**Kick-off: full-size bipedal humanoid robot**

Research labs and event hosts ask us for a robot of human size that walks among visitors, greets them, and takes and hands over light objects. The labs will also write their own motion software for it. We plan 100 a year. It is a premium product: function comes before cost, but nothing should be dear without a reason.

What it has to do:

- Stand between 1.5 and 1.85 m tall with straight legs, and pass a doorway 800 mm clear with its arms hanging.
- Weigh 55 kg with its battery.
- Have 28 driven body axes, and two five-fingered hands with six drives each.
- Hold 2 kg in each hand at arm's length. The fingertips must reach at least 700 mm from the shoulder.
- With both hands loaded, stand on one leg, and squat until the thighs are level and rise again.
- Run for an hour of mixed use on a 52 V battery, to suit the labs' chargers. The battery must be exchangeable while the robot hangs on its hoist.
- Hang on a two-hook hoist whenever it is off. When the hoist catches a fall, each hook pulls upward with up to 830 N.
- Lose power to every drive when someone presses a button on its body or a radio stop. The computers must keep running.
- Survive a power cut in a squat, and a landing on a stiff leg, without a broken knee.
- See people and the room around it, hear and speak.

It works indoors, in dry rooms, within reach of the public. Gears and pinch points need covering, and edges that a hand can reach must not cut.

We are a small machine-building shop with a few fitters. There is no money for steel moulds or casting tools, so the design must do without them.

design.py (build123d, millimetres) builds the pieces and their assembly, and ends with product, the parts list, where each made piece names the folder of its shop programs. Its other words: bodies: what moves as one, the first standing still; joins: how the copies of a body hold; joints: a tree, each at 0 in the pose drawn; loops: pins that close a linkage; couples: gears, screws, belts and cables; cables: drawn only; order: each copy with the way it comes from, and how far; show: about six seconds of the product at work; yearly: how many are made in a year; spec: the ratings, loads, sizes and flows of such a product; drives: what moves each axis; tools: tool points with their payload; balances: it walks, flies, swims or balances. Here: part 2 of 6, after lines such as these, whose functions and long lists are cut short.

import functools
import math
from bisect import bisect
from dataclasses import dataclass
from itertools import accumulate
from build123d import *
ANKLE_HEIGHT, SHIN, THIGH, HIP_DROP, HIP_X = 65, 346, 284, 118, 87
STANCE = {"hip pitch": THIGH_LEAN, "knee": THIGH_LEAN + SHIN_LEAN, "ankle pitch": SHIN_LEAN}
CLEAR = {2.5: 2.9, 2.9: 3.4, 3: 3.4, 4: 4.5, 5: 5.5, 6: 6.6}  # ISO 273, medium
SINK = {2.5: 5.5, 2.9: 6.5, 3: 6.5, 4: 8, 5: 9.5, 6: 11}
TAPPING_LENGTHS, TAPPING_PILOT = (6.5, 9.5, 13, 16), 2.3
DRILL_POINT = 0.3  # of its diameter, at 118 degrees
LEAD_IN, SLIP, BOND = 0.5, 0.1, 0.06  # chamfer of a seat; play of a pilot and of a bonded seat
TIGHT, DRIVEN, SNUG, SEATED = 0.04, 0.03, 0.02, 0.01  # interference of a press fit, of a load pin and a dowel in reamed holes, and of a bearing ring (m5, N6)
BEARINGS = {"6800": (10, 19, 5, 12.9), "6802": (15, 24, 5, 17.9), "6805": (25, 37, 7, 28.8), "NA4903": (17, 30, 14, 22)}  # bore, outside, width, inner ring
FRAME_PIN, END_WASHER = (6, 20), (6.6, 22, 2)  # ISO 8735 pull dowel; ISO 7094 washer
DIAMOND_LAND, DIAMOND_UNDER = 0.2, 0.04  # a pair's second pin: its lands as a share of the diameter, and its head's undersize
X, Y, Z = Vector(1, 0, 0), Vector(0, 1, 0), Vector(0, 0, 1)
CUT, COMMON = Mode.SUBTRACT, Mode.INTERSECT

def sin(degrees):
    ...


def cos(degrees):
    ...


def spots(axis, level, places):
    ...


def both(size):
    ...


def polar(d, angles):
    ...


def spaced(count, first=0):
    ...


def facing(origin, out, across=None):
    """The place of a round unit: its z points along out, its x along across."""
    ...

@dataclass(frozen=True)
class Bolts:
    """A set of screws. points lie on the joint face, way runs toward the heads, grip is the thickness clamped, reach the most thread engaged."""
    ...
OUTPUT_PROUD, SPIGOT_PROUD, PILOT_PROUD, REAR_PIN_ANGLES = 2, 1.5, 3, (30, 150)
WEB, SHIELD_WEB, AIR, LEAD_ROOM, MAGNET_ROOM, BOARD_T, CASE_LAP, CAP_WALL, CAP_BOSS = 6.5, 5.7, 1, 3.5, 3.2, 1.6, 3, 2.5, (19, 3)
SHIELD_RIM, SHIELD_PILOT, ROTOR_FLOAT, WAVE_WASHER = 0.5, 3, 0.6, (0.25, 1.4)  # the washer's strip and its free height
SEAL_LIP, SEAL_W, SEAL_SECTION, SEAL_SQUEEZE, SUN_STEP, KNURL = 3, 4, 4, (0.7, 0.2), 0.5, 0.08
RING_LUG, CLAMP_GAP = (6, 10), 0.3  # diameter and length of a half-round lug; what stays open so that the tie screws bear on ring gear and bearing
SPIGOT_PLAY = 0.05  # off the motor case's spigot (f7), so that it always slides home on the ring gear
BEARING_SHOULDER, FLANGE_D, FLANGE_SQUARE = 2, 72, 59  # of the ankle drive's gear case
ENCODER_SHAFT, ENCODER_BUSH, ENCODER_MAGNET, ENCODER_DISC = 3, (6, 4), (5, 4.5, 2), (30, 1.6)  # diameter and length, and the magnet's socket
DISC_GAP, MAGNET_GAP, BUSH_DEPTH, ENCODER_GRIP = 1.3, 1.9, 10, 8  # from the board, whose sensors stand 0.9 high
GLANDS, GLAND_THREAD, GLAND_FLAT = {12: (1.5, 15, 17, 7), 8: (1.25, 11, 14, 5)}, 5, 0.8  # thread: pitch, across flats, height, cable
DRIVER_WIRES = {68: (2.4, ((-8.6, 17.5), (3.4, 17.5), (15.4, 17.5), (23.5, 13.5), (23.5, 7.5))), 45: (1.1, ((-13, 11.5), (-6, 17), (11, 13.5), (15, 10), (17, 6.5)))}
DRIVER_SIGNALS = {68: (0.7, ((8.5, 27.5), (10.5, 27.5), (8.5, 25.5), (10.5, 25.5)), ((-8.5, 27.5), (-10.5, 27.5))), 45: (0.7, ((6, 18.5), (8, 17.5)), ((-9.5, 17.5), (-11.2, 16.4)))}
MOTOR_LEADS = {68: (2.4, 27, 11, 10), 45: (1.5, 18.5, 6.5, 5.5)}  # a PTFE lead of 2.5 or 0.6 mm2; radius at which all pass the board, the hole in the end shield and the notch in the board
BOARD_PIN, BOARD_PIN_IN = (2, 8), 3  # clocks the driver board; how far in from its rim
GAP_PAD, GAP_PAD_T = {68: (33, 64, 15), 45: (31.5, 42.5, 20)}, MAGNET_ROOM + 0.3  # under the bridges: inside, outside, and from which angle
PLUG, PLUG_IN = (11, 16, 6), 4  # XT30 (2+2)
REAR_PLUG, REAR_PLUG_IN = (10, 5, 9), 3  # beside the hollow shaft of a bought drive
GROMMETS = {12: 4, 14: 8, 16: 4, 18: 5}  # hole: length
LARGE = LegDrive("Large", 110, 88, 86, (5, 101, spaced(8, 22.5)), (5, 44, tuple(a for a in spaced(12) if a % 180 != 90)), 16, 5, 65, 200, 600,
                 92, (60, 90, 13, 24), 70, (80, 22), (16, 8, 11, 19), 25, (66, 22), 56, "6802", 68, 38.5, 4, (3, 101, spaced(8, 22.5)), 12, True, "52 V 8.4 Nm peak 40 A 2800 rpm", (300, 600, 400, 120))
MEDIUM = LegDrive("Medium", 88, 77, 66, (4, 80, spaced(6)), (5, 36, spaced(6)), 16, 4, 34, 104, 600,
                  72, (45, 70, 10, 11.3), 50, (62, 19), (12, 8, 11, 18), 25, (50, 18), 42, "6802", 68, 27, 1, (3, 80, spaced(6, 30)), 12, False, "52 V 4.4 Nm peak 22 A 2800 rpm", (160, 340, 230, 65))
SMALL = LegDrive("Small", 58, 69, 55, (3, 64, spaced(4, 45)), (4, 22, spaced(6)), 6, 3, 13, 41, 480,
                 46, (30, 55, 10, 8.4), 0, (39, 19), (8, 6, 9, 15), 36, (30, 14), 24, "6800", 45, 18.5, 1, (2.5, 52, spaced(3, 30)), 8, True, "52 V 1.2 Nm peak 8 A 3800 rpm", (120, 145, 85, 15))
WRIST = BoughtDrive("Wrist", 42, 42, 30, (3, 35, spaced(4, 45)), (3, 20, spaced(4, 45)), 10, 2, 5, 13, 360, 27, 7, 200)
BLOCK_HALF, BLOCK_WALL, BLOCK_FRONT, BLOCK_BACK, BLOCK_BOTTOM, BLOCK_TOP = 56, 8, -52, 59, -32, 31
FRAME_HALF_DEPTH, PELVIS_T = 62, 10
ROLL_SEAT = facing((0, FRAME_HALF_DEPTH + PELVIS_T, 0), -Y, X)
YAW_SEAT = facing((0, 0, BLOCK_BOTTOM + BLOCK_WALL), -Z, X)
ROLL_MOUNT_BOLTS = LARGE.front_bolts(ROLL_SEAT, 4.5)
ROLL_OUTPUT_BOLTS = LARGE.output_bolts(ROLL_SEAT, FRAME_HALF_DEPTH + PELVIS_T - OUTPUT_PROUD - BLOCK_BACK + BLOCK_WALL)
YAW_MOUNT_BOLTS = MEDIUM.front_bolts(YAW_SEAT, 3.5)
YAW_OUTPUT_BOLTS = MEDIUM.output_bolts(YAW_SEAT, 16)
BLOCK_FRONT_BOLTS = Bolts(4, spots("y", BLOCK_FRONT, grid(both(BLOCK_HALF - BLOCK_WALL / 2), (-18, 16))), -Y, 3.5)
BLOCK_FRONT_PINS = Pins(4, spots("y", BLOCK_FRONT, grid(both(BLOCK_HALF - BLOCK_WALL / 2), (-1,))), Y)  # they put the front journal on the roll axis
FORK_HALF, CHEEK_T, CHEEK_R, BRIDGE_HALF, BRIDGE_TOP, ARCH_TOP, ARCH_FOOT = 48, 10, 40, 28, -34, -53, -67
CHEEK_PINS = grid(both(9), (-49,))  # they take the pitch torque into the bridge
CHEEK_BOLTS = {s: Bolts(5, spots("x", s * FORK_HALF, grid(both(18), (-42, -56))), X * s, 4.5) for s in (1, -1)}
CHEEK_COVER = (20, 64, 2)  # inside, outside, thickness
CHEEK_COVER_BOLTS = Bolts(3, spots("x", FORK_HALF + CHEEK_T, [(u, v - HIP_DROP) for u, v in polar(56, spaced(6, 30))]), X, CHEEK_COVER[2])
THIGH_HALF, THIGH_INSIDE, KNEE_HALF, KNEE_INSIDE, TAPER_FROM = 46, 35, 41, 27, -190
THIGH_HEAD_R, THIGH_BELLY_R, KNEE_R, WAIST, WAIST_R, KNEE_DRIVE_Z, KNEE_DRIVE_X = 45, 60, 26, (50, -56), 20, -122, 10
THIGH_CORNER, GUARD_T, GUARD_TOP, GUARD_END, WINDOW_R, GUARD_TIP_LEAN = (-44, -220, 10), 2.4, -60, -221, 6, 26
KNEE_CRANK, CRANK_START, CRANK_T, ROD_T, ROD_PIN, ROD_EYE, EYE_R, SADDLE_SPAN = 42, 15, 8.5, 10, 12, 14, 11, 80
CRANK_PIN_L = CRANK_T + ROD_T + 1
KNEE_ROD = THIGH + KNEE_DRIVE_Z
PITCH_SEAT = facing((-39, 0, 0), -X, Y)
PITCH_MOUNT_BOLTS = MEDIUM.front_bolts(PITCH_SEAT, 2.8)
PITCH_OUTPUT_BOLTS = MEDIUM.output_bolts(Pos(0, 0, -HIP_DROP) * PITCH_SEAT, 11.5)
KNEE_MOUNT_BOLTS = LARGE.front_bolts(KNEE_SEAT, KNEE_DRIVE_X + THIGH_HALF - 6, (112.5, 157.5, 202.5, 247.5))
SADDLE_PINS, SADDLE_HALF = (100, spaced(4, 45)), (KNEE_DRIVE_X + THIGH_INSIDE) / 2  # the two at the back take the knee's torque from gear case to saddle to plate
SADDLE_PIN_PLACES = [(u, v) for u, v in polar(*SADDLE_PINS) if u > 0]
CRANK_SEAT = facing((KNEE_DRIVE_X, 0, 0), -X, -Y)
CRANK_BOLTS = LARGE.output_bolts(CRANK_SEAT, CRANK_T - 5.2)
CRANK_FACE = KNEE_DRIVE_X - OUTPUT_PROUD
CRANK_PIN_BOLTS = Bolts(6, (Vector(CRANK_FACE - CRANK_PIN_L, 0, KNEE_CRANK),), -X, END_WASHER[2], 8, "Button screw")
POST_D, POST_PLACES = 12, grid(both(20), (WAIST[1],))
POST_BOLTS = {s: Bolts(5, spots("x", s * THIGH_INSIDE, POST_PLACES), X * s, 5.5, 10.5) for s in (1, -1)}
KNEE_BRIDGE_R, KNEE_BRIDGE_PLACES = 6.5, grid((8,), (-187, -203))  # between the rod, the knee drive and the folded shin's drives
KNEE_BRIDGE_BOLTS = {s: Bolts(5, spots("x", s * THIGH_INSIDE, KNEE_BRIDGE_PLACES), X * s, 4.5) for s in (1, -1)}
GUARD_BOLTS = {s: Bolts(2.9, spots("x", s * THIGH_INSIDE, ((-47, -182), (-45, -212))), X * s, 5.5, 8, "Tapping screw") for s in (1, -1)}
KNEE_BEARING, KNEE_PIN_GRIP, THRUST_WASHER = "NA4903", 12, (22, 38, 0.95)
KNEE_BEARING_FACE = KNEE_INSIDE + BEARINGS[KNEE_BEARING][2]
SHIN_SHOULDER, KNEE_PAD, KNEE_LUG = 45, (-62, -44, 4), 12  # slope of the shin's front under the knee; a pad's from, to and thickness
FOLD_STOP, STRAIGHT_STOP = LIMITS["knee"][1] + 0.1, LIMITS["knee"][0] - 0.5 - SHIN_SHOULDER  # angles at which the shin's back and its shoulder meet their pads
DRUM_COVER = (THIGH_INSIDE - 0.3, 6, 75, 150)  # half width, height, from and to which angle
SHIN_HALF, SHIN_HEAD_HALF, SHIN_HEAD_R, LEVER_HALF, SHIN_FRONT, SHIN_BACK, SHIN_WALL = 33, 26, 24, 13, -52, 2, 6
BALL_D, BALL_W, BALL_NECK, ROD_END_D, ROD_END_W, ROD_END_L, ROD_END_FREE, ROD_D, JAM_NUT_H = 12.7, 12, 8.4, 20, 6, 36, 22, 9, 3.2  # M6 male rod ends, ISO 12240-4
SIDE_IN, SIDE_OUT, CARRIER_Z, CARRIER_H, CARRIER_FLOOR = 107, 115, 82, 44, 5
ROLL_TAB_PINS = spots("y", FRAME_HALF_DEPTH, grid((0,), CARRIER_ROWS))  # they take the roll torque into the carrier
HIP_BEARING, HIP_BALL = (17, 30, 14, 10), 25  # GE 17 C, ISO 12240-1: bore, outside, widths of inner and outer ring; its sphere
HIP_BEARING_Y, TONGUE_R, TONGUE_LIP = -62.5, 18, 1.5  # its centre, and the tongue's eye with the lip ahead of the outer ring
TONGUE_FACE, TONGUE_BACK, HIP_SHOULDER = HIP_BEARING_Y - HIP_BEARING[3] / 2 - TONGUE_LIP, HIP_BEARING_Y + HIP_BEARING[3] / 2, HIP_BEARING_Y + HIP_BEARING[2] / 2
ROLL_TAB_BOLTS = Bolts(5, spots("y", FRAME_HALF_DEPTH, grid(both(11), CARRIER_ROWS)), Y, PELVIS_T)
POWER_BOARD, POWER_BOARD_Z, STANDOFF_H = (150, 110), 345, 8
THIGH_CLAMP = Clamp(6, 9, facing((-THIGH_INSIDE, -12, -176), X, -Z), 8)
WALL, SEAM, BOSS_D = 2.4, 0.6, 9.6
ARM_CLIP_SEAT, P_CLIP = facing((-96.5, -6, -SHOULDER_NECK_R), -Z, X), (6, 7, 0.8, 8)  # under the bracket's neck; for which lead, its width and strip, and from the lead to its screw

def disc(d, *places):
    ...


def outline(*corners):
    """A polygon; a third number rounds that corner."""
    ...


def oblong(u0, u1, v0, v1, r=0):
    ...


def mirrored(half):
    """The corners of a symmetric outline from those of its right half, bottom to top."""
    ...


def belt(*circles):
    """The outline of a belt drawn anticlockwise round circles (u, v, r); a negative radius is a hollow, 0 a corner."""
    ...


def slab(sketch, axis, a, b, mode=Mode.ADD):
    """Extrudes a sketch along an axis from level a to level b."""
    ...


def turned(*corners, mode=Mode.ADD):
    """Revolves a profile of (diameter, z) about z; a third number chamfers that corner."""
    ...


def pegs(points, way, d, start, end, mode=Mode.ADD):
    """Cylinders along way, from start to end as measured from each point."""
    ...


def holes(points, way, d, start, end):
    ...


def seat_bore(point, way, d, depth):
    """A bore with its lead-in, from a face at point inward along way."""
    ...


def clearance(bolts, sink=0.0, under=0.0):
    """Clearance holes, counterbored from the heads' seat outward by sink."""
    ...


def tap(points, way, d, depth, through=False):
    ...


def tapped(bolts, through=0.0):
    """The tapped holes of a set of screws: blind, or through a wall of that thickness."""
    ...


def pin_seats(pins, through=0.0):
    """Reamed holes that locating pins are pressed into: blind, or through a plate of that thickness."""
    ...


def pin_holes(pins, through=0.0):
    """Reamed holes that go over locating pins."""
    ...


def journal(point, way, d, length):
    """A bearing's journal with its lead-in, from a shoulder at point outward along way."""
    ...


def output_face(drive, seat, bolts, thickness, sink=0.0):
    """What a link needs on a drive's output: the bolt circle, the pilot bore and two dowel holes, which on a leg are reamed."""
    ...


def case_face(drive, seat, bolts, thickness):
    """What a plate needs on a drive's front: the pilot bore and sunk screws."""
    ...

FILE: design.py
# ---------------------------------------------------------------- lofted skins
def section(z, half, front, back, n):
    """A superellipse across z, as a front and a back curve."""
    edges, mid = [], (front + back) / 2
    for depth in (back - mid, front - mid):
        turns = [k * math.pi / 400 for k in range(401)]
        fine = [Vector(half * math.copysign(abs(math.cos(t)) ** (2 / n), math.cos(t)), mid + depth * (abs(math.sin(t)) ** (2 / n) if 0 < k < 400 else 0), z) for k, t in enumerate(turns)]
        run = [0, *accumulate((b - a).length for a, b in zip(fine, fine[1:]))]
        marks = [(bisect(run, s := run[-1] * k / 12) - 1, s) for k in range(1, 12)]
        points = [fine[0], *(fine[i] + (fine[i + 1] - fine[i]) * ((s - run[i]) / (run[i + 1] - run[i])) for i, s in marks), fine[-1]]
        edges.append(Edge.make_spline(points, [Y * math.copysign(run[-1] / 12, way * depth) for way in (1, -1)], parameters=list(range(13)), scale=False))
    return Wire(edges)


def closed_end(row, depth, how):
    """Rows that close an end over depth: a "dome", or a barrel about "x" or "y"."""
    z, half, front, back, n = row
    mid, rows = (front + back) / 2, []
    for f in (0.12, 0.2, 0.3, 0.4, 0.5, 0.6, 0.7, 0.8, 0.87, 0.93, 0.97, 0.99, 1):
        wide, deep = {"dome": (f, f), "x": (1, f), "y": (f, 1)}[how]
        rows.append((z + depth * (1 - math.sqrt(1 - f * f)), half * wide, mid + (front - mid) * deep, mid + (back - mid) * deep, n))
    return rows


def even(rows):
    """Rows at even steps, on curves that pass through the given ones and never overshoot them."""
    steps = [math.hypot(b[0] - a[0], max(abs(v - u) for u, v in zip(a[1:4], b[1:4]))) for a, b in zip(rows, rows[1:])]
    rates = [[(v - u) / h for u, v in zip(a, b)] for a, b, h in zip(rows, rows[1:], steps)]
    slopes = [rates[0], *([2 * p * q / (p + q) if p * q > 0 else 0 for p, q in zip(a, b)] for a, b in zip(rates, rates[1:])), rates[-1]]
    out, count = [], min(max(round(sum(steps) / 10), 8), 32)
    for i in range(count):
        s, k = i * sum(steps) / (count - 1), 0
        while k < len(steps) - 1 and s > steps[k]:
            s, k = s - steps[k], k + 1
        t, h = s / steps[k], steps[k]
        out.append([(1 + 2 * t) * (1 - t) ** 2 * a + t * (1 - t) ** 2 * h * p + t * t * (3 - 2 * t) * b + t * t * (t - 1) * h * q for a, b, p, q in zip(rows[k], rows[k + 1], slopes[k], slopes[k + 1])])
    return out


@functools.cache
def skin(rows, wall=0.0, bottom=None, top=None):
    """A smooth solid through rows; with wall, the room inside it. bottom, top: (depth, how) closes that end, None leaves it open."""
    rows = list(rows)
    if wall:
        near = [(rows[max(k - 1, 0)], rows[min(k + 1, len(rows) - 1)]) for k in range(len(rows))]
        rows = [(r[0], *(r[i] + way * wall * math.hypot(1, (b[i] - a[i]) / (b[0] - a[0])) for i, way in ((1, -1), (2, 1), (3, -1))), r[4]) for r, (a, b) in zip(rows, near)]
    for way, end in ((1, bottom), (-1, top)):
        first, *rest = rows[::way]
        first = (first[0] + way * (wall if end else -0.2 * bool(wall)), *first[1:])
        rows = ((closed_end(first, way * (end[0] - wall), end[1]) if end and end[0] else [first]) + rest)[::way]
    return Solid.make_loft([section(*r) for r in even(rows)])


def shell(rows, wall=WALL, **ends):
    add(skin(rows, **ends))
    add(skin(rows, wall, **ends), mode=CUT)


def bosses(sets, rows, reach=70, **ends):
    """Screw bosses from a link's face out into a cover's wall, with their sunk holes."""
    for bolts in sets:
        for point in bolts.points:
            add(Solid.make_cylinder(BOSS_D / 2, reach, Plane(point, z_dir=bolts.way)) & skin(rows, WALL / 2, **ends))
        clearance(bolts, reach)


def keep(axis, a, b):
    """Keeps what lies between two levels."""
    slab(oblong(-900, 900, -900, 900), axis, a, b, COMMON)


# ================================================================ standard parts
def make_screw(kind, d, length):
    """ISO 4762 cap screw, ISO 7380 button screw or pan-head tapping screw."""
    cap, button, key = {2.5: (4.5, 4.7, 2), 2.9: (5.5, 5.5, 2), 3: (5.5, 5.7, 2.5), 4: (7, 7.6, 3), 5: (8.5, 9.5, 4), 6: (10, 10.5, 5)}[d]
    high = {"Cap screw": d, "Button screw": 0.55 * d, "Tapping screw": 2.4}[kind]
    head = [(cap, 0), (cap, high, d / 10)] if kind == "Cap screw" else [(button, 0), (button, high / 4), (0.8 * button, 0.7 * high), (0.5 * button, high)]
    tip = [(0.6, -length), (d, 2.3 - length)] if kind == "Tapping screw" else [(d, -length, d / 9)]
    with BuildPart() as p:
        turned((0, -length), *tip, (d, 0), *head, (0, high))
        with BuildSketch(Plane.XY.offset(high)):
            RegularPolygon((key if kind == "Cap screw" else 0.8 * key) / 2, 6, major_radius=False)
        extrude(amount=-0.55 * high, mode=CUT)
    return p.part


def make_ring(inside, outside, width):
    """A ring on z = 0 with its edges broken: a bearing's ring, a bush, a seal, a magnet."""
    edge = 0.3 if outside - inside > 2.5 else 0.2
    with BuildPart() as p:
        turned((inside, 0, edge), (outside, 0, edge), (outside, width, edge), (inside, width, edge))
    return p.part


def make_washer(inside, outside, thickness):
    """A flat ring on z = 0, cut from strip."""
    with BuildPart() as p:
        slab(disc(outside) - disc(inside), "z", 0, thickness)
    return p.part


def make_bearing_ring(number, outer):
    bore, outside, width, inner = BEARINGS[number]
    return make_ring(inner + 0.1, outside, width) if outer else make_ring(bore, inner, width)


def make_spherical_ring(outer):
    """A ring of the hips' front bearing, about the centre of its sphere."""
    bore, outside, wide, narrow = HIP_BEARING
    with BuildPart() as p:
        if outer:
            add(make_ring(bore, outside, narrow).moved(Pos(0, 0, -narrow / 2)))
            Sphere((HIP_BALL + TIGHT) / 2, mode=CUT)
        else:
            Sphere(HIP_BALL / 2)
            add(make_ring(bore, outside, wide).moved(Pos(0, 0, -wide / 2)), mode=COMMON)
    return p.part


def make_pin(d, length):
    """ISO 8734 hardened dowel pin."""
    with BuildPart() as p:
        turned((0, 0), (d, 0, d / 20), (d, length, d / 20), (0, length))
    return p.part


def make_diamond_pin(d, length):
    """Its head, from z = 0, bears on two lands across y, and so takes up 0.13 either way in the distance of the holes along x; the round shank is pressed in."""
    head, land = d - DIAMOND_UNDER, DIAMOND_LAND * d
    flank = land / 2 + math.sqrt(head ** 2 - land ** 2) / 2 * sin(30) / cos(30)
    tip = flank * cos(30) / sin(30)
    with BuildPart() as p:
        add(make_pin(d, length))
        slab(disc(2 * d) - (disc(head) & outline((flank, 0), (0, tip), (-flank, 0), (0, -tip))), "z", 0, length / 2, CUT)
    return p.part


def make_pull_pin(d, length, thread):
    """ISO 8735 hardened dowel pin, tapped in the end at z = 0."""
    with BuildPart() as p:
        add(make_pin(d, length))
        holes([(0, 0, 0)], Z, thread, 0, 2 * thread)
    return p.part


def make_grommet(hole):
    """Its flange lies on z = 0, its tube is a little wider than the hole."""
    with BuildPart() as p:
        turned((hole - 3, 1.5), (hole + 4, 1.5), (hole + 4, 0), (hole + 0.2, 0), (hole + 0.2, -GROMMETS[hole]), (hole - 3, -GROMMETS[hole]))
    return p.part


def make_clamp(clamp):
    """A strap round the cable, on a foot that is tapped M4."""
    with BuildPart() as p:
        slab(belt((-4.5, 0, 0), (4.5, 0, 0), (0, clamp.height, clamp.d / 2 + 2)) - disc(clamp.d, (0, clamp.height)), "x", -4.5, 4.5)
        holes([(0, 0, 0)], Z, 4, 0, 5.5)
    return p.part


def make_p_clip():
    """A loop round the lead, which runs along y, and two tabs on z = 0 that one screw closes."""
    d, wide, strip, reach = P_CLIP
    centre = (0, d / 2 + strip)
    with BuildPart() as p:
        slab(disc(d + 2 * strip, centre) + oblong(0, reach + wide / 2, 0, 2 * strip) - disc(d, centre), "y", -wide / 2, wide / 2)
        holes([(reach, 0, 0)], Z, CLEAR[3], 0, 2 * strip)
    return p.part


def make_jam_nut():
    with BuildPart() as p:
        with BuildSketch():
            RegularPolygon(5, 6, major_radius=False)
            Circle(3, mode=CUT)
        extrude(amount=JAM_NUT_H)
    return p.part


def make_standoff():
    """M3 hexagon spacer, tapped through."""
    with BuildPart() as p:
        with BuildSketch():
            RegularPolygon(2.75, 6, major_radius=False)
            Circle(1.5, mode=CUT)
        extrude(amount=STANDOFF_H)
    return p.part


def make_gland(thread):
    """Cable gland with its cap nut done up; it seats on z = 0."""
    _, flats, high, cable = GLANDS[thread]
    with BuildPart() as p:
        turned((cable, -GLAND_THREAD), (thread, -GLAND_THREAD), (thread, high - 3), (flats - 1, high - 3), (flats - 1, high, 1.5), (cable, high))
        for low, top in ((0, 3), (5, high - 3)):
            slab(outline(*polar(flats / cos(30), spaced(6))) - disc(cable), "z", low, top)
    return p.part


def make_wave_washer(number):
    """Pushes on a bearing's outer ring, with 40 N; it is drawn 0.1 into the ring."""
    _, outside, _, inner = BEARINGS[number]
    strip, rise = WAVE_WASHER[0], ROTOR_FLOAT + 0.1 - WAVE_WASHER[0]
    wave = [(outside * u, rise * v) for u, v in ((-0.5, 1), (-0.42, 1), (-0.24, 0), (-0.16, 0), (-0.04, 1), (0.04, 1), (0.16, 0), (0.24, 0), (0.42, 1), (0.5, 1))]
    with BuildPart() as p:
        slab(outline(*wave, *[(u, v + strip) for u, v in reversed(wave)]), "y", -outside, outside)
        slab(disc(outside - 0.2) - disc(inner + 2.4), "z", -1, 2, COMMON)
    return p.part


def make_plug(halves):
    """Keyed plug for power and CAN, lying on z = 0: alone, or pushed into its socket."""
    wide, long, high = PLUG
    with BuildPart() as p:
        slab(outline(*mirrored([(wide / 2, -halves * long / 2, 0.5), (wide / 2, halves * long / 2, 2.5)])), "z", 0, high + PLUG_IN * (halves == 1))
        if halves > 1:
            slab(oblong(-wide, wide, -0.3, 0.3), "z", high - 1, high, CUT)
    return p.part


def make_rear_plug():
    """Keyed angled plug; the floor of its socket is z = 0."""
    wide, deep, high = REAR_PLUG
    with BuildPart() as p:
        slab(outline(*mirrored([(wide / 2, -deep / 2), (wide / 2, deep / 2 - 1), (wide / 2 - 1, deep / 2)])), "z", 0, high)
    return p.part


# ================================================================ leg drives: one layout in three sizes
def tie_bolts(m):
    """The long screws, class 12.9, that draw cap, end shield and motor case down on the ring gear."""
    face, (thread, circle, angles) = m.levels["web"] - CASE_LAP, m.tie
    return Bolts(thread, spots("z", face, polar(circle, angles)), -Z, round(face - m.levels["cap"] + m.cap_lap + CAP_WALL, 1), 2 * thread + 5)


def gland_seat(m):
    """The gland stands on a flat of the end shield, or in the middle of the cap."""
    if m.side_gland:
        return facing((0, m.d / 2 - GLAND_FLAT, m.levels["shield"] + SHIELD_RIM - GLANDS[m.gland][1] / 2), Y, X)
    return facing((0, 0, -m.length - CAP_BOSS[1]), -Z, X)


def make_lead_bush(m):
    """Lines the leads' hole in the end shield; it is open toward the board's notch or the gland."""
    hole = MOTOR_LEADS[m.board][2]
    with BuildPart() as p:
        slab(disc(hole - SLIP) - disc(hole - 1) - oblong(*both(hole / 3), 0, hole), "z", -SHIELD_WEB, 0)
    return p.part


def lead_way(m):
    """Radius at which the leads come up through the board's notch."""
    return MOTOR_LEADS[m.board][1]


def make_gap_pad(m):
    """Soft pad, one each side of the leads, that takes the bridges' heat from the board into the end shield; it is thicker than its room."""
    inside, outside, start = GAP_PAD[m.board]
    with BuildPart() as p:
        slab(disc(outside) - disc(inside), "z", 0, GAP_PAD_T)
        slab(outline((0, 0), *polar(4 * outside, (start, 90))), "z", 0, GAP_PAD_T, COMMON)
        slab(oblong(*both(MOTOR_LEADS[m.board][3] / 2), 0, outside), "z", 0, GAP_PAD_T, CUT)
    return p.part


def lug_grooves(m):
    """Levels of the mouth and the floor of the grooves that take the ring gear's lugs."""
    return m.levels["web"] - CASE_LAP, m.levels["web"] + RING_LUG[1] + LEAD_IN


def make_gear_case(m):
    """Carries seal, output bearing and ring gear; the drive is bolted on by its front face. Behind a seal, the step stands back, so that the ring gear lands on the bearing's outer ring alone."""
    z, seal, outer, ring = m.levels, seal_size(m)[1], m.rollers[1] - SEATED, m.bore + SNUG
    end, (thread, circle, angles) = z["web"] - CASE_LAP, m.case_holes
    with BuildPart() as p:
        if m.seal:
            turned((seal, SPIGOT_PROUD), (m.spigot, SPIGOT_PROUD, 0.3), (m.spigot, 0), (m.d, 0, LEAD_IN), (m.d, end, LEAD_IN), (ring, end, LEAD_IN),
                   (ring, z["gear"] + CLAMP_GAP), (outer, z["gear"] + CLAMP_GAP, 0.3), (outer, z["rollers"]), (seal, z["rollers"]))
            tap(spots("z", 0, polar(circle, angles)), -Z, thread, 2 * thread + 2)
        else:
            turned((outer, 0, 0.3), (FLANGE_D, 0, LEAD_IN), (FLANGE_D, z["gear"], LEAD_IN), (m.d, z["gear"]), (m.d, end, LEAD_IN), (ring, end, LEAD_IN),
                   (ring, z["gear"]), (m.bore - 2, z["gear"]), (m.bore - 2, z["seat"]), (outer, z["seat"]))
            slab(oblong(*both(FLANGE_SQUARE / 2), *both(FLANGE_SQUARE / 2)), "z", end, 0, COMMON)
            tap(spots("z", 0, polar(circle, angles)), -Z, thread, -z["gear"], through=True)
        if m is LARGE:
            holes(spots("z", 0, polar(*SADDLE_PINS)), -Z, FRAME_PIN[0] + SNUG, 0, FRAME_PIN[1] / 2 + 1)
        tapped(tie_bolts(m))
        holes(spots("z", 0, m.lugs), Z, RING_LUG[0], *lug_grooves(m))
    return p.part


def make_motor_case(m):
    """The front rotor bearing slides in it, on a wave washer. The stator is bonded: a press fit would let go when hot.
    Its shoulder stays clear of the gear case, so its spigot clamps ring gear and output bearing with the tie screws' whole force."""
    z, (_, outside, width, inner) = m.levels, BEARINGS[m.bearing]
    spigot, shoulder, floor, end = m.bore - SPIGOT_PLAY, z["web"] - CASE_LAP - CLAMP_GAP, z["web"] - WEB, z["shield"] + SHIELD_RIM
    with BuildPart() as p:
        turned((inner + 2, z["web"]), (spigot, z["web"], LEAD_IN), (spigot, shoulder), (m.d, shoulder, LEAD_IN), (m.d, end, LEAD_IN), (m.bore + BOND, end, LEAD_IN),
               (m.bore + BOND, z["stator"]), (m.bore - 3, z["stator"]), (m.bore - 3, floor), (outside + SEATED, floor, 0.3), (outside + SEATED, floor + width), (inner + 2, floor + width))
        clearance(tie_bolts(m))
    return p.part


def make_end_shield(m):
    """Its pilot reaches round the winding head into the motor case. The rear rotor bearing is bonded in, and the driver board lies in its recess.
    Where the winding head lies further out than the board's notch, the motor's leads run inward in the gland's bore, with a wall between them and the rotor."""
    z, (_, outside, width, inner) = m.levels, BEARINGS[m.bearing]
    top, end = z["shield"], z["cap"] - m.cap_lap
    rim, web, floor = top + SHIELD_RIM, top - SHIELD_WEB, top + ROTOR_FLOAT - width
    with BuildPart() as p:
        turned((outside + SNUG, top, 0.3), (m.bore - 3, top), (m.bore - 3, rim + SHIELD_PILOT), (m.bore, rim + SHIELD_PILOT, 0.3), (m.bore, rim), (m.d, rim, LEAD_IN), (m.d, end, LEAD_IN),
               (m.board + 0.4, end, 0.3), (m.board + 0.4, z["board"]), (m.board - 2, z["board"]), (m.board - 2, web), (inner + 2, web), (inner + 2, floor), (outside + SNUG, floor))
        clearance(tie_bolts(m))
        holes([(0, m.lead_hole, top)], -Z, MOTOR_LEADS[m.board][2], 0, SHIELD_WEB + (m is LARGE))
        holes([(BOARD_PIN_IN - m.board / 2, 0, top)], -Z, BOARD_PIN[0] - SNUG, 0, SHIELD_WEB)
        if m.side_gland:
            flat = gland_seat(m).position
            slab(oblong(-m.d, m.d, flat.Y, m.d), "z", end, rim, CUT)
            holes([flat], -Y, m.gland, 0, math.ceil(GLAND_THREAD + 1.5 * GLANDS[m.gland][0]))
            core, deep = round(m.gland - GLANDS[m.gland][0], 1), flat.Y - lead_way(m) + MOTOR_LEADS[m.board][3] / 2 * (m is LARGE)
            holes([flat], -Y, core, 0, deep)
            if m is LARGE:
                with Locations(facing(flat - Y * deep, -Y)):
                    Cone(core / 2, 0, DRILL_POINT * core, align=(Align.CENTER, Align.CENTER, Align.MIN), mode=CUT)
    return p.part


def make_drive_cap(m):
    """Clamps the board's rim and covers its parts."""
    top, dome = m.levels["cap"], m.tie[1] - SINK[m.tie[0]]
    face, room = top - m.cap_lap, -m.length + CAP_WALL
    middle = [(0, -m.length), (0, room)] if m.side_gland else [(CAP_BOSS[0] - SLIP, -m.length), (CAP_BOSS[0] - SLIP, -m.length - CAP_BOSS[1], LEAD_IN),
                                                               (m.gland, -m.length - CAP_BOSS[1]), (m.gland, room)]
    with BuildPart() as p:
        turned((m.board - 2, top), (m.board + 0.3, top, 0.3), (m.board + 0.3, face), (m.d, face, LEAD_IN), (m.d, face - CAP_WALL, LEAD_IN), (dome, face - CAP_WALL), (dome, -m.length, 1), *middle, (m.board - 2, room))
        clearance(tie_bolts(m))
    return p.part


def sun_shoulder(m):
    """Level of the rotor hub's front end."""
    return m.levels["web"] - WEB - ROTOR_FLOAT + BEARINGS[m.bearing][2]


def make_rotor_hub(m):
    """Runs in two ball bearings; the magnet ring is bonded on. The sun slides through the thin journal, and its knurl bites only in the thick body behind it.
    The tail carries the encoder disc, and a bush for the output's encoder shaft."""
    z, (bore, _, width, inner) = m.levels, BEARINGS[m.bearing]
    nose, back, tail = sun_shoulder(m), z["shield"] + ROTOR_FLOAT, z["board"] + DISC_GAP
    seat, shaft, hollow, (_, shank, start, end) = m.rotor_bore - SLIP, bore + SEATED, ENCODER_SHAFT + 0.8, m.sun
    with BuildPart() as p:
        turned((shank + SUN_STEP, nose, 0.3), (shaft, nose, 0.3), (shaft, nose - width), (inner - 0.5, nose - width), (inner - 0.5, z["stator"]), (seat + 3, z["stator"]), (seat + 3, z["stator"] - 1.5), (seat, z["stator"] - 1.5),
               (seat, z["shield"] + LEAD_ROOM, LEAD_IN), (inner - 0.5, z["shield"] + LEAD_ROOM), (inner - 0.5, back), (shaft, back), (shaft, tail, 0.3), (ENCODER_BUSH[0], tail, 0.3),
               (ENCODER_BUSH[0], tail + BUSH_DEPTH), (hollow, tail + BUSH_DEPTH), (hollow, nose - end - 1), (shank, nose - end - 1), (shank, nose - start), (shank + SUN_STEP, nose - start))
        if m is not SMALL:
            holes(spots("z", z["stator"], polar((seat + inner) / 2, spaced(6))), -Z, (seat - inner) // 2 - 5, 0, m.stator[1])
    return p.part


def make_output_ring(m):
    """Pressed on the carrier, under the link that is bolted on: it holds the bearing's inner ring and is the seal's running face."""
    inside = m.rollers[0] - TIGHT
    with BuildPart() as p:
        turned((inside, OUTPUT_PROUD), (m.seal, OUTPUT_PROUD, LEAD_IN), (m.seal, -SEAL_LIP), (inside, -SEAL_LIP, 0.3))
    return p.part


def seal_size(m):
    return m.seal, m.seal + 2 * SEAL_SECTION, SEAL_W


def make_lip_seal(m):
    """As it is before fitting: lip and rim are squeezed by 11% of its section."""
    inside, outside, width = seal_size(m)
    return make_ring(inside - SEAL_SQUEEZE[0], outside + SEAL_SQUEEZE[1], width)


def make_roller_ring(m, outer):
    bore, outside, width, _ = m.rollers
    return make_ring((bore + outside) / 2 + 0.1, outside, width) if outer else make_ring(bore, (bore + outside) / 2, width)


def output_pilot(drive, hollow=0.0):
    """Pilot, dowels and tapped holes of an output flange."""
    thread, circle, angles = drive.output_holes
    turned((hollow, OUTPUT_PROUD), (drive.pilot, OUTPUT_PROUD), (drive.pilot, OUTPUT_PROUD + PILOT_PROUD, 0.4), (hollow, OUTPUT_PROUD + PILOT_PROUD))
    pegs(spots("z", OUTPUT_PROUD, polar(circle, both(90))), Z, drive.dowel, 0, PILOT_PROUD)
    holes(spots("z", OUTPUT_PROUD, polar(circle, angles)), -Z, thread, 0, 2 * thread + 1.5)


def make_carrier(m):
    """The gear set's output flange with its two rows of three planets."""
    z, (inside, width), hub = m.levels, m.ring_gear, m.rollers[0]
    planet, row = (inside - m.sun[0]) / 2 - 0.6, (width - 8) / 2
    with BuildPart() as p:
        turned((0, OUTPUT_PROUD), (hub + SEATED, OUTPUT_PROUD, 0.3), (hub + SEATED, z["seat"]), (hub + 4, z["seat"]), (hub + 4, z["gear"] - 3.5), (0, z["gear"] - 3.5))
        for k in range(2):
            top = z["gear"] - 3.5 - k * (row + 2)
            slab(disc(planet, *polar((inside + m.sun[0]) / 2, spaced(3, 90 + 180 * k))), "z", top - row, top)
            turned((m.sun[0] + 2, top - row), (inside - 2, top - row), (inside - 2, top - row - 2), (m.sun[0] + 2, top - row - 2))
        output_pilot(m)
        holes([(0, 0, z["gear"] - 3.5)], Z, ENCODER_SHAFT - SNUG, 0, ENCODER_GRIP)
    return p.part


def make_ring_gear(m):
    """Its rim is unbroken: half-round lugs on its outside slide into the gear case's grooves and take its torque."""
    (d, length), (inside, width), back = RING_LUG, m.ring_gear, m.levels["web"]
    with BuildPart() as p:
        add(make_ring(inside, m.bore, width).moved(Pos(0, 0, back)))
        slab(disc(d - TIGHT, *m.lugs) - disc(m.bore - 2), "z", back, back + length)
    return p.part


def make_sun(m):
    """Its shank has a plain pilot, with play under the rotor's bearing, and then a straight knurl, which bites into the hub."""
    z, (d, shank, start, end), shoulder = m.levels, m.sun, sun_shoulder(m)
    pilot, step, tip = shank + SUN_STEP - SNUG, shoulder - start + LEAD_IN, shoulder - end
    with BuildPart() as p:
        turned((ENCODER_SHAFT + 0.6, z["gear"] - 4.5), (d, z["gear"] - 4.5), (d, shoulder), (pilot, shoulder), (pilot, step), (shank + KNURL, step), (shank + KNURL, tip, 0.3), (ENCODER_SHAFT + 0.6, tip))
        for a in spaced(18):
            slab(outline(*polar(shank - 0.5, (a,)), *polar(shank + 0.5, (a - 7, a + 7))), "z", tip, step, CUT)
    return p.part


def encoder_shaft_ends(m):
    return m.levels["gear"] - 3.5 + ENCODER_GRIP, m.levels["board"] + MAGNET_GAP + ENCODER_MAGNET[1] - ENCODER_MAGNET[2]


def make_encoder_shaft(m):
    """Pressed into the carrier, it takes the output's angle through sun and rotor to the board."""
    front, back = encoder_shaft_ends(m)
    with BuildPart() as p:
        turned((0, front), (ENCODER_SHAFT, front, 0.2), (ENCODER_SHAFT, back, 0.2), (0, back))
    return p.part


def make_encoder_magnet():
    """A diametral magnet in a brass cup, which is bonded on the encoder shaft; its face is z = 0."""
    d, length, socket = ENCODER_MAGNET
    with BuildPart() as p:
        turned((0, 0), (d, 0, 0.2), (d, length, 0.2), (ENCODER_SHAFT + SNUG, length), (ENCODER_SHAFT + SNUG, length - socket), (0, length - socket))
    return p.part


def make_stator(m):
    """Laminated core with a potted winding head at each end."""
    inside, length = m.stator
    with BuildPart() as p:
        turned((inside + 2, 0), (m.bore, 0), (m.bore, 3 - length), (m.bore - 4, 3 - length), (m.bore - 4, -length, 1), (inside + 2, -length), (inside + 2, 3 - length), (inside, 3 - length), (inside, -2), (inside + 2, -2))
    return p.part


def make_driver_board(d):
    """Round six-layer servo driver, with both angle sensors on its underside; the leads come up through its notch."""
    _, way, _, hole = MOTOR_LEADS[d]
    with BuildPart() as p:
        slab(disc(d), "z", 0, BOARD_T)
        slab(belt((0, way, hole / 2), (0, d, hole / 2)), "z", 0, BOARD_T, CUT)
        holes([(d / 2 - BOARD_PIN_IN, 0, 0)], Z, BOARD_PIN[0] + SLIP, 0, BOARD_T)
        for size, *sets in (DRIVER_WIRES[d], DRIVER_SIGNALS[d]):
            holes(spots("z", 0, sum(sets, ())), Z, size, 0, BOARD_T)
    return p.part


# ================================================================ bought arm and neck drives
def plug_seat(m):
    """The floor of the socket in a drive's side."""
    return facing((0, m.d / 2 - PLUG_IN, 19 - m.length), Y, Z)


def rear_plug_seat(m):
    """The floor of the socket in a drive's rear face."""
    return facing((0, m.hollow / 2 + 1 + REAR_PLUG[1] / 2, REAR_PLUG_IN - m.length), -Z, -X)


def make_module_case(m):
    thread, circle, angles = m.case_holes
    with BuildPart() as p:
        turned((m.hub + 0.4, SPIGOT_PROUD), (m.spigot, SPIGOT_PROUD, 0.3), (m.spigot, 0), (m.d, 0, 0.6), (m.d, -14), (m.d - 1.4, -14), (m.d - 1.4, -15), (m.d, -15), (m.d, 11 - m.length), (m.d - 1.4, 11 - m.length),
               (m.d - 1.4, 10 - m.length), (m.d, 10 - m.length), (m.d, -m.length, 1), (m.hollow, -m.length), (m.hollow, -12.2), (m.hub + 0.4, -12.2))
        holes(spots("z", 0, polar(circle, angles)), -Z, thread, 0, 2 * thread + 1.5)
        holes(spots("z", -m.length, polar(circle, angles)), Z, thread, 0, 2 * thread + 1.5)
        add(make_rear_plug().moved(rear_plug_seat(m)), mode=CUT)
        if m is not WRIST:
            pin_holes(m.rear_pins(Location()))
            add(make_plug(1).moved(plug_seat(m)), mode=CUT)
    return p.part


def make_module_output(m):
    with BuildPart() as p:
        turned((m.hollow, OUTPUT_PROUD), (m.hub, OUTPUT_PROUD, 0.4), (m.hub, -12), (m.hollow, -12))
        output_pilot(m, m.hollow)
    return p.part


# ================================================================ hip
def make_roll_mount():
    """Ring for the hip roll drive, hung on the back of the pelvis carrier."""
    top = CARRIER_Z + CARRIER_H
    with BuildPart() as p:
        slab(belt((0, 0, LARGE.d / 2 + 3), (46, 78, -22), (16, top - 8, 8), (-16, top - 8, 8), (-46, 78, -22)), "y", FRAME_HALF_DEPTH, FRAME_HALF_DEPTH + PELVIS_T)
        case_face(LARGE, ROLL_SEAT, ROLL_MOUNT_BOLTS, PELVIS_T)
        clearance(ROLL_TAB_BOLTS)
        holes(ROLL_TAB_PINS, Y, FRAME_PIN[0] + SNUG, 0, PELVIS_T)
    return p.part


def make_hip_block():
    """Turns on the roll drive and stands the yaw drive on its floor."""
    inside, floor = BLOCK_HALF - BLOCK_WALL, BLOCK_BOTTOM + BLOCK_WALL
    with BuildPart() as p:
        slab(outline(*mirrored([(BLOCK_HALF, BLOCK_FRONT), (BLOCK_HALF, BLOCK_BACK, 12)])), "z", BLOCK_BOTTOM, BLOCK_TOP)
        slab(oblong(-inside, inside, BLOCK_FRONT - 20, BLOCK_BACK - BLOCK_WALL, 7), "z", floor, BLOCK_TOP, CUT)
        slab(oblong(-BLOCK_HALF, BLOCK_HALF, BLOCK_FRONT, 30), "z", 25, BLOCK_TOP, CUT)
        slab(disc(seal_size(LARGE)[0]) & oblong(*both(BLOCK_HALF), BLOCK_BOTTOM, BLOCK_TOP), "y", BLOCK_BACK, ROLL_OUTPUT_BOLTS.points[0].Y)
        output_face(LARGE, ROLL_SEAT, ROLL_OUTPUT_BOLTS, ROLL_OUTPUT_BOLTS.grip)
        case_face(MEDIUM, YAW_SEAT, YAW_MOUNT_BOLTS, BLOCK_WALL)
        tapped(BLOCK_FRONT_BOLTS)
        pin_seats(BLOCK_FRONT_PINS)
    return p.part


def make_hip_front():
    """Closes the block. Its journal stands in a recess for the tongue's eye, with a boss behind it, and carries the bright bearing of the pelvis plate."""
    face, recess = BLOCK_FRONT - BLOCK_WALL, 2 * TONGUE_R + 4
    with BuildPart() as p:
        slab(outline(*mirrored([(BLOCK_HALF + 1, BLOCK_BOTTOM + 6, 2), (BLOCK_HALF + 4, -20, 3), (BLOCK_HALF + 4, -10, 3), (BLOCK_HALF + 1, -6, 6), (BLOCK_HALF + 1, 25, 3)])), "y", face, BLOCK_FRONT)
        slab(disc(recess), "y", face, HIP_SHOULDER, CUT)
        slab(disc(recess + 6), "y", BLOCK_FRONT, BLOCK_FRONT + 3)
        journal((0, HIP_SHOULDER, 0), -Y, HIP_BEARING[0] + SEATED, HIP_SHOULDER - TONGUE_FACE)
        for s in (1, -1):
            slab(oblong(s * 27, s * 45, -19, 17, 6), "y", BLOCK_FRONT - 4, BLOCK_FRONT, CUT)
        clearance(BLOCK_FRONT_BOLTS, BLOCK_WALL)
        pin_holes(BLOCK_FRONT_PINS)
    return p.part

def make_hip_bridge():
    """The arched crown of the hip fork, on the yaw output."""
    span, rise = FORK_HALF - 4, ARCH_TOP - ARCH_FOOT
    arch = (span ** 2 + rise ** 2) / (2 * rise)
    with BuildPart() as p:
        slab(oblong(-FORK_HALF, FORK_HALF, ARCH_FOOT, BRIDGE_TOP), "y", -BRIDGE_HALF, BRIDGE_HALF)
        slab(disc(2 * arch, (0, ARCH_TOP - arch)), "y", -BRIDGE_HALF, BRIDGE_HALF, CUT)
        slab(disc(54), "z", BRIDGE_TOP, YAW_OUTPUT_BOLTS.points[0].Z)
        output_face(MEDIUM, YAW_SEAT, YAW_OUTPUT_BOLTS, 44, 28)
        for s, bolts in CHEEK_BOLTS.items():
            tapped(bolts)
            for q in spots("x", s * FORK_HALF, CHEEK_PINS):
                seat_bore(q, X * -s, FRAME_PIN[0] - SNUG, FRAME_PIN[1] - CHEEK_T + 2)
    return p.part


def cheek_blank(side):
    """Its waist lets it pass the roll mount at full yaw."""
    a, b, waist = side * FORK_HALF, side * (FORK_HALF + CHEEK_T), (BRIDGE_HALF + 30, -60, -30)
    slab(belt((0, -HIP_DROP, CHEEK_R), waist, (BRIDGE_HALF - 4, BRIDGE_TOP - 4, 4), (4 - BRIDGE_HALF, BRIDGE_TOP - 4, 4), (-waist[0], *waist[1:])), "x", a, b)
    holes(spots("x", a, CHEEK_PINS), X * side, FRAME_PIN[0] + SNUG, 0, CHEEK_T)
    slab(oblong(-22, 22, -86, -66, 6), "x", b - side * 4, b, CUT)
    clearance(CHEEK_BOLTS[side], CHEEK_T)


def make_drive_cheek():
    """Inner cheek of the fork: it holds the pitch drive's output."""
    seat, face = Pos(0, 0, -HIP_DROP) * PITCH_SEAT, PITCH_OUTPUT_BOLTS.points[0].X
    with BuildPart() as p:
        cheek_blank(-1)
        slab(disc(54, (0, -HIP_DROP)), "x", -FORK_HALF, face)
        output_face(MEDIUM, seat, PITCH_OUTPUT_BOLTS, FORK_HALF + CHEEK_T + face, CHEEK_T)
    return p.part


def make_bearing_cheek():
    """Outer cheek of the fork: it carries the thigh's hollow trunnion."""
    _, outside, width, _ = BEARINGS["6805"]
    with BuildPart() as p:
        cheek_blank(1)
        seat_bore((FORK_HALF, 0, -HIP_DROP), X, outside - SEATED, width + 1)
        holes([(FORK_HALF, 0, -HIP_DROP)], X, 32, 0, CHEEK_T)
        tapped(CHEEK_COVER_BOLTS, CHEEK_T)
    return p.part


def make_cheek_cover():
    """Covers the bearing, round the pitch drive's lead."""
    inside, outside, thick = CHEEK_COVER
    with BuildPart() as p:
        slab(disc(outside, (0, -HIP_DROP)) - disc(inside, (0, -HIP_DROP)), "x", FORK_HALF + CHEEK_T, FORK_HALF + CHEEK_T + thick)
        clearance(CHEEK_COVER_BOLTS)
    return p.part


def make_hip_trunnion():
    """Pressed into the outer thigh plate; it centres the pitch drive's cap, whose gland stands inside it."""
    bore, _, width, inner = BEARINGS["6805"]
    start, shoulder = PITCH_SEAT.position.X + MEDIUM.length - THIGH_HALF, FORK_HALF + 1 - THIGH_HALF
    with BuildPart() as p:
        turned((CAP_BOSS[0], start, LEAD_IN), (bore + TIGHT, start, LEAD_IN), (bore + TIGHT, 0), (inner - 0.8, 0), (inner - 0.8, shoulder), (bore + SEATED, shoulder), (bore + SEATED, shoulder + width, LEAD_IN), (CAP_BOSS[0], shoulder + width, LEAD_IN))
    return p.part


# ================================================================ thigh
def knee_chin():
    """Circles round the chin ahead of the knee, whose underside carries the pad for the straight shin"""
    face, end, at = -SHIN_BACK - KNEE_PAD[2], KNEE_PAD[0] - 1, Pos(0, -THIGH) * Rot(0, 0, STRAIGHT_STOP)
    circles = ((face - 28, -22, -10), (face - 3, end + 7, 7), (face - 1, end + 1, 1), (face + 8, -KNEE_R - 9, -8))
    return [(*tuple((at * Pos(u, v)).position)[:2], r) for u, v, r in circles]


def thigh_profile(grow=0.0):
    belly = (0, KNEE_DRIVE_Z, THIGH_BELLY_R)
    circles = ((0, 0, THIGH_HEAD_R), (-WAIST[0], WAIST[1], -WAIST_R), belly, THIGH_CORNER, *knee_chin(), (0, -THIGH, KNEE_R), belly, (*WAIST, -WAIST_R))
    return belt(*[(u, v, r + grow) for u, v, r in circles])


def thigh_front_view():
    return outline(*mirrored([(KNEE_HALF, -THIGH - 2 * KNEE_R), (KNEE_HALF, -THIGH + KNEE_R + 2), (THIGH_HALF, TAPER_FROM), (THIGH_HALF, THIGH_HEAD_R + 1)]))


def thigh_plate_blank(side, drive_face):
    """What both thigh plates share: outline, taper, room for the pitch drive, knee boss, bearing seat, the lug that the folded shin lands on, and the chin that stops the straight one."""
    outside, (low, high, pad) = BEARINGS[KNEE_BEARING][1], KNEE_PAD
    lug = oblong(SHIN_BACK + pad, SHIN_BACK + pad + KNEE_LUG, low - 1, high + 1, 1).moved(Pos(0, -THIGH) * Rot(0, 0, FOLD_STOP))
    slab(thigh_profile(), "x", side * THIGH_INSIDE, side * THIGH_HALF)
    slab(thigh_front_view(), "y", -100, 100, COMMON)
    slab(disc(2 * THIGH_HEAD_R + 2), "x", side * THIGH_INSIDE, drive_face, CUT)
    slab((thigh_profile() & belt((0, -THIGH, KNEE_R), (-2 * KNEE_R, -THIGH - KNEE_R, KNEE_R + 8))) + lug, "x", side * KNEE_INSIDE, side * THIGH_INSIDE)
    slab(outline((-37, -188, 6), (-29, -246, 6), (-4, -246, 6), (-2, -188, 6)), "x", side * THIGH_INSIDE, side * (THIGH_INSIDE + 3.5), CUT)
    seat_bore((side * KNEE_HALF, 0, -THIGH), X * -side, outside - TIGHT, KNEE_HALF - KNEE_INSIDE)
    for bolts in (POST_BOLTS, KNEE_BRIDGE_BOLTS, GUARD_BOLTS):
        clearance(bolts[side], THIGH_HALF)


def make_left_inner_thigh_plate():
    with BuildPart() as p:
        thigh_plate_blank(-1, PITCH_SEAT.position.X)
        case_face(MEDIUM, PITCH_SEAT, PITCH_MOUNT_BOLTS, THIGH_HALF + PITCH_SEAT.position.X)
        clearance(KNEE_MOUNT_BOLTS, THIGH_HALF)
        holes([(-THIGH_HALF, u, v + KNEE_DRIVE_Z) for u, v in SADDLE_PIN_PLACES], X, FRAME_PIN[0] + SNUG, 0, THIGH_HALF)
        slab(disc(72, (0, KNEE_DRIVE_Z)), "x", -THIGH_HALF + 3, -THIGH_INSIDE, CUT)
        clearance(THIGH_CLAMP.bolts, THIGH_HALF)
        swing = CRANK_START + STANCE["knee"]
        holes([(-THIGH_HALF, -KNEE_CRANK * sin(swing), KNEE_DRIVE_Z + KNEE_CRANK * cos(swing))], X, 8, 0, THIGH_HALF)  # for the key of the crank pin's screw
    return p.part


def make_left_outer_thigh_plate():
    face = PITCH_SEAT.position.X + MEDIUM.length
    with BuildPart() as p:
        thigh_plate_blank(1, face)
        seat_bore((THIGH_HALF, 0, 0), -X, BEARINGS["6805"][0], THIGH_HALF - face)
        seat_bore((THIGH_INSIDE, 0, KNEE_DRIVE_Z), X, LARGE.d + SLIP, THIGH_HALF - THIGH_INSIDE)
        holes([(THIGH_INSIDE, 0, WAIST[1])], X, 14, 0, THIGH_HALF)
    return p.part


def make_thigh_post():
    with BuildPart() as p:
        turned((0, -THIGH_INSIDE), (POST_D, -THIGH_INSIDE, LEAD_IN), (POST_D, THIGH_INSIDE, LEAD_IN), (0, THIGH_INSIDE))
        for s in (1, -1):
            tap([(0, 0, s * THIGH_INSIDE)], Z * -s, 5, 13)
    return p.part


def make_knee_bridge():
    """Closes the knee's fork under the drive: with two screws in each plate it passes side load and its moment from the outer plate to the inner one"""
    with BuildPart() as p:
        slab(belt(*[(*place, KNEE_BRIDGE_R) for place in KNEE_BRIDGE_PLACES]), "x", -THIGH_INSIDE, THIGH_INSIDE)
        for bolts in KNEE_BRIDGE_BOLTS.values():
            tapped(bolts)
    return p.part


def make_knee_drive_saddle():
    """Half ring, dowelled between the inner plate and the knee drive, and drawn about its own middle. The crank stays clear of it at both of the shin's stops."""
    half = SADDLE_HALF
    with BuildPart() as p:
        slab(disc(LARGE.d) - disc(LARGE.spigot + SLIP), "x", -half, half)
        slab(outline((0, 0), *polar(160, (-SADDLE_SPAN, 0, SADDLE_SPAN))), "x", -half, half, COMMON)
        holes([(-half, p.Y, p.Z - KNEE_DRIVE_Z) for p in KNEE_MOUNT_BOLTS.points], X, CLEAR[5], 0, 2 * half)
        for s in (1, -1):
            for q in spots("x", s * half, SADDLE_PIN_PLACES):
                seat_bore(q, X * -s, FRAME_PIN[0] - SNUG, FRAME_PIN[1] / 2)
    return p.part


def make_knee_pad():
    """Its glued face is y = 0."""
    low, high, thick = KNEE_PAD
    with BuildPart() as p:
        slab(oblong(*both((THIGH_INSIDE - KNEE_INSIDE) / 2), *both((high - low) / 2), 1), "y", -thick, 0)
    return p.part


def make_left_thigh_guard():
    """Covers crank and rod from the front, and lies on the edges of both plates; it has a seam down its middle, a notch and a slot, and ends in the knee window's arch."""
    foot = GUARD_END - WINDOW_R - 2
    with BuildPart() as p:
        slab(thigh_profile(GUARD_T + 0.3) - thigh_profile(0.3), "x", -THIGH_HALF, THIGH_HALF)
        slab(thigh_profile(GUARD_T + 1) - thigh_profile(GUARD_T + 0.05), "x", *both(SEAM / 2), CUT)
        slab(outline(*mirrored([(THIGH_INSIDE, GUARD_END, WINDOW_R), (THIGH_INSIDE, foot), (THIGH_HALF - 3, foot), (THIGH_HALF, TAPER_FROM), (THIGH_HALF, GUARD_TOP)])), "y", -100, 0, COMMON)
        slab(oblong(-20, 0, -20, -4.5).moved(Pos(*THIGH_CORNER[:2]) * Rot(0, 0, GUARD_TIP_LEAN)), "x", *both(THIGH_HALF), CUT)
        for s, bolts in GUARD_BOLTS.items():
            (_, y0, z0), (_, y1, z1) = bolts.points
            slab(belt((y0, z0, 5), (y0 - 10.5, z0 + 5, 0), (y1 - 10.8, z1 - 5, 0), (y1, z1, 5)), "x", s * (THIGH_INSIDE - 10), s * THIGH_INSIDE)
            holes(bolts.points, -bolts.way, TAPPING_PILOT, 0, 10)
        slab(oblong(-THIGH_HALF + 4, -10, -203, -197, 1), "y", -100, -52, CUT)
        slab(oblong(-THIGH_HALF + 6, -6, GUARD_TOP - 3, GUARD_TOP + 2, 1), "y", -100, 0, CUT)
    return p.part


def make_drum_cover():
    """The dark ledge on top of the pitch drive, between the thigh plates."""
    half, high, start, end = DRUM_COVER
    with BuildPart() as p:
        slab(disc(MEDIUM.d + 2 * high) - disc(MEDIUM.d), "x", -half, half)
        slab(outline((0, 0), *polar(3 * MEDIUM.d, (start, end))), "x", -half, half, COMMON)
        fillet(p.edges().filter_by(Axis.X), high / 4)
    return p.part


def make_knee_crank():
    """Steel, in one piece with its pin, which stands along z from the axis."""
    face, pin = CRANK_FACE, Vector(CRANK_FACE - CRANK_T, 0, KNEE_CRANK)
    with BuildPart() as p:
        slab(belt((0, 0, LARGE.seal / 2), (0, KNEE_CRANK, EYE_R)), "x", face - CRANK_T, face)
        pegs([pin], -X, ROD_EYE + 2, 0, 0.4)
        journal(pin, -X, ROD_PIN, CRANK_PIN_L - CRANK_T)
        output_face(LARGE, CRANK_SEAT, CRANK_BOLTS, CRANK_T, CRANK_T)
        tapped(CRANK_PIN_BOLTS)
    return p.part


def make_knee_rod():
    """From the crank's pin down to the shin's lever; its upper half steps aside for the crank."""
    upper, step = CRANK_FACE - CRANK_T - 0.5, -80
    with BuildPart() as p:
        slab(belt((0, 0, EYE_R), (-28, -30, -20), (-28, 30 - KNEE_ROD, -20), (0, -KNEE_ROD, EYE_R), (28, 30 - KNEE_ROD, -20), (28, -30, -20)), "x", upper - ROD_T, ROD_T / 2)
        slab(oblong(-20, 20, step, 20), "x", upper, ROD_T / 2, CUT)
        slab(oblong(-20, 20, -KNEE_ROD - 20, step - 14), "x", upper - ROD_T, -ROD_T / 2, CUT)
        seat_bore((upper, 0, 0), -X, ROD_EYE, ROD_T)
        seat_bore((ROD_T / 2, 0, -KNEE_ROD), -X, ROD_EYE, ROD_T)
    return p.part


def make_knee_pin():
    """One each side, pressed into the shin; a screw and washer clamp the needle bearing's inner ring against its collar, which centres the thrust washer."""
    bore, _, _, inner = BEARINGS[KNEE_BEARING]
    start, end = SHIN_HEAD_HALF - KNEE_PIN_GRIP, KNEE_BEARING_FACE - 0.3
    with BuildPart() as p:
        turned((0, start), (bore + TIGHT, start, LEAD_IN), (bore + TIGHT, SHIN_HEAD_HALF), (inner - 0.8, SHIN_HEAD_HALF), (inner - 0.8, KNEE_INSIDE), (bore + SEATED, KNEE_INSIDE), (bore + SEATED, end, LEAD_IN), (0, end))
        tap([(0, 0, end)], -Z, 6, 12)
    return p.part
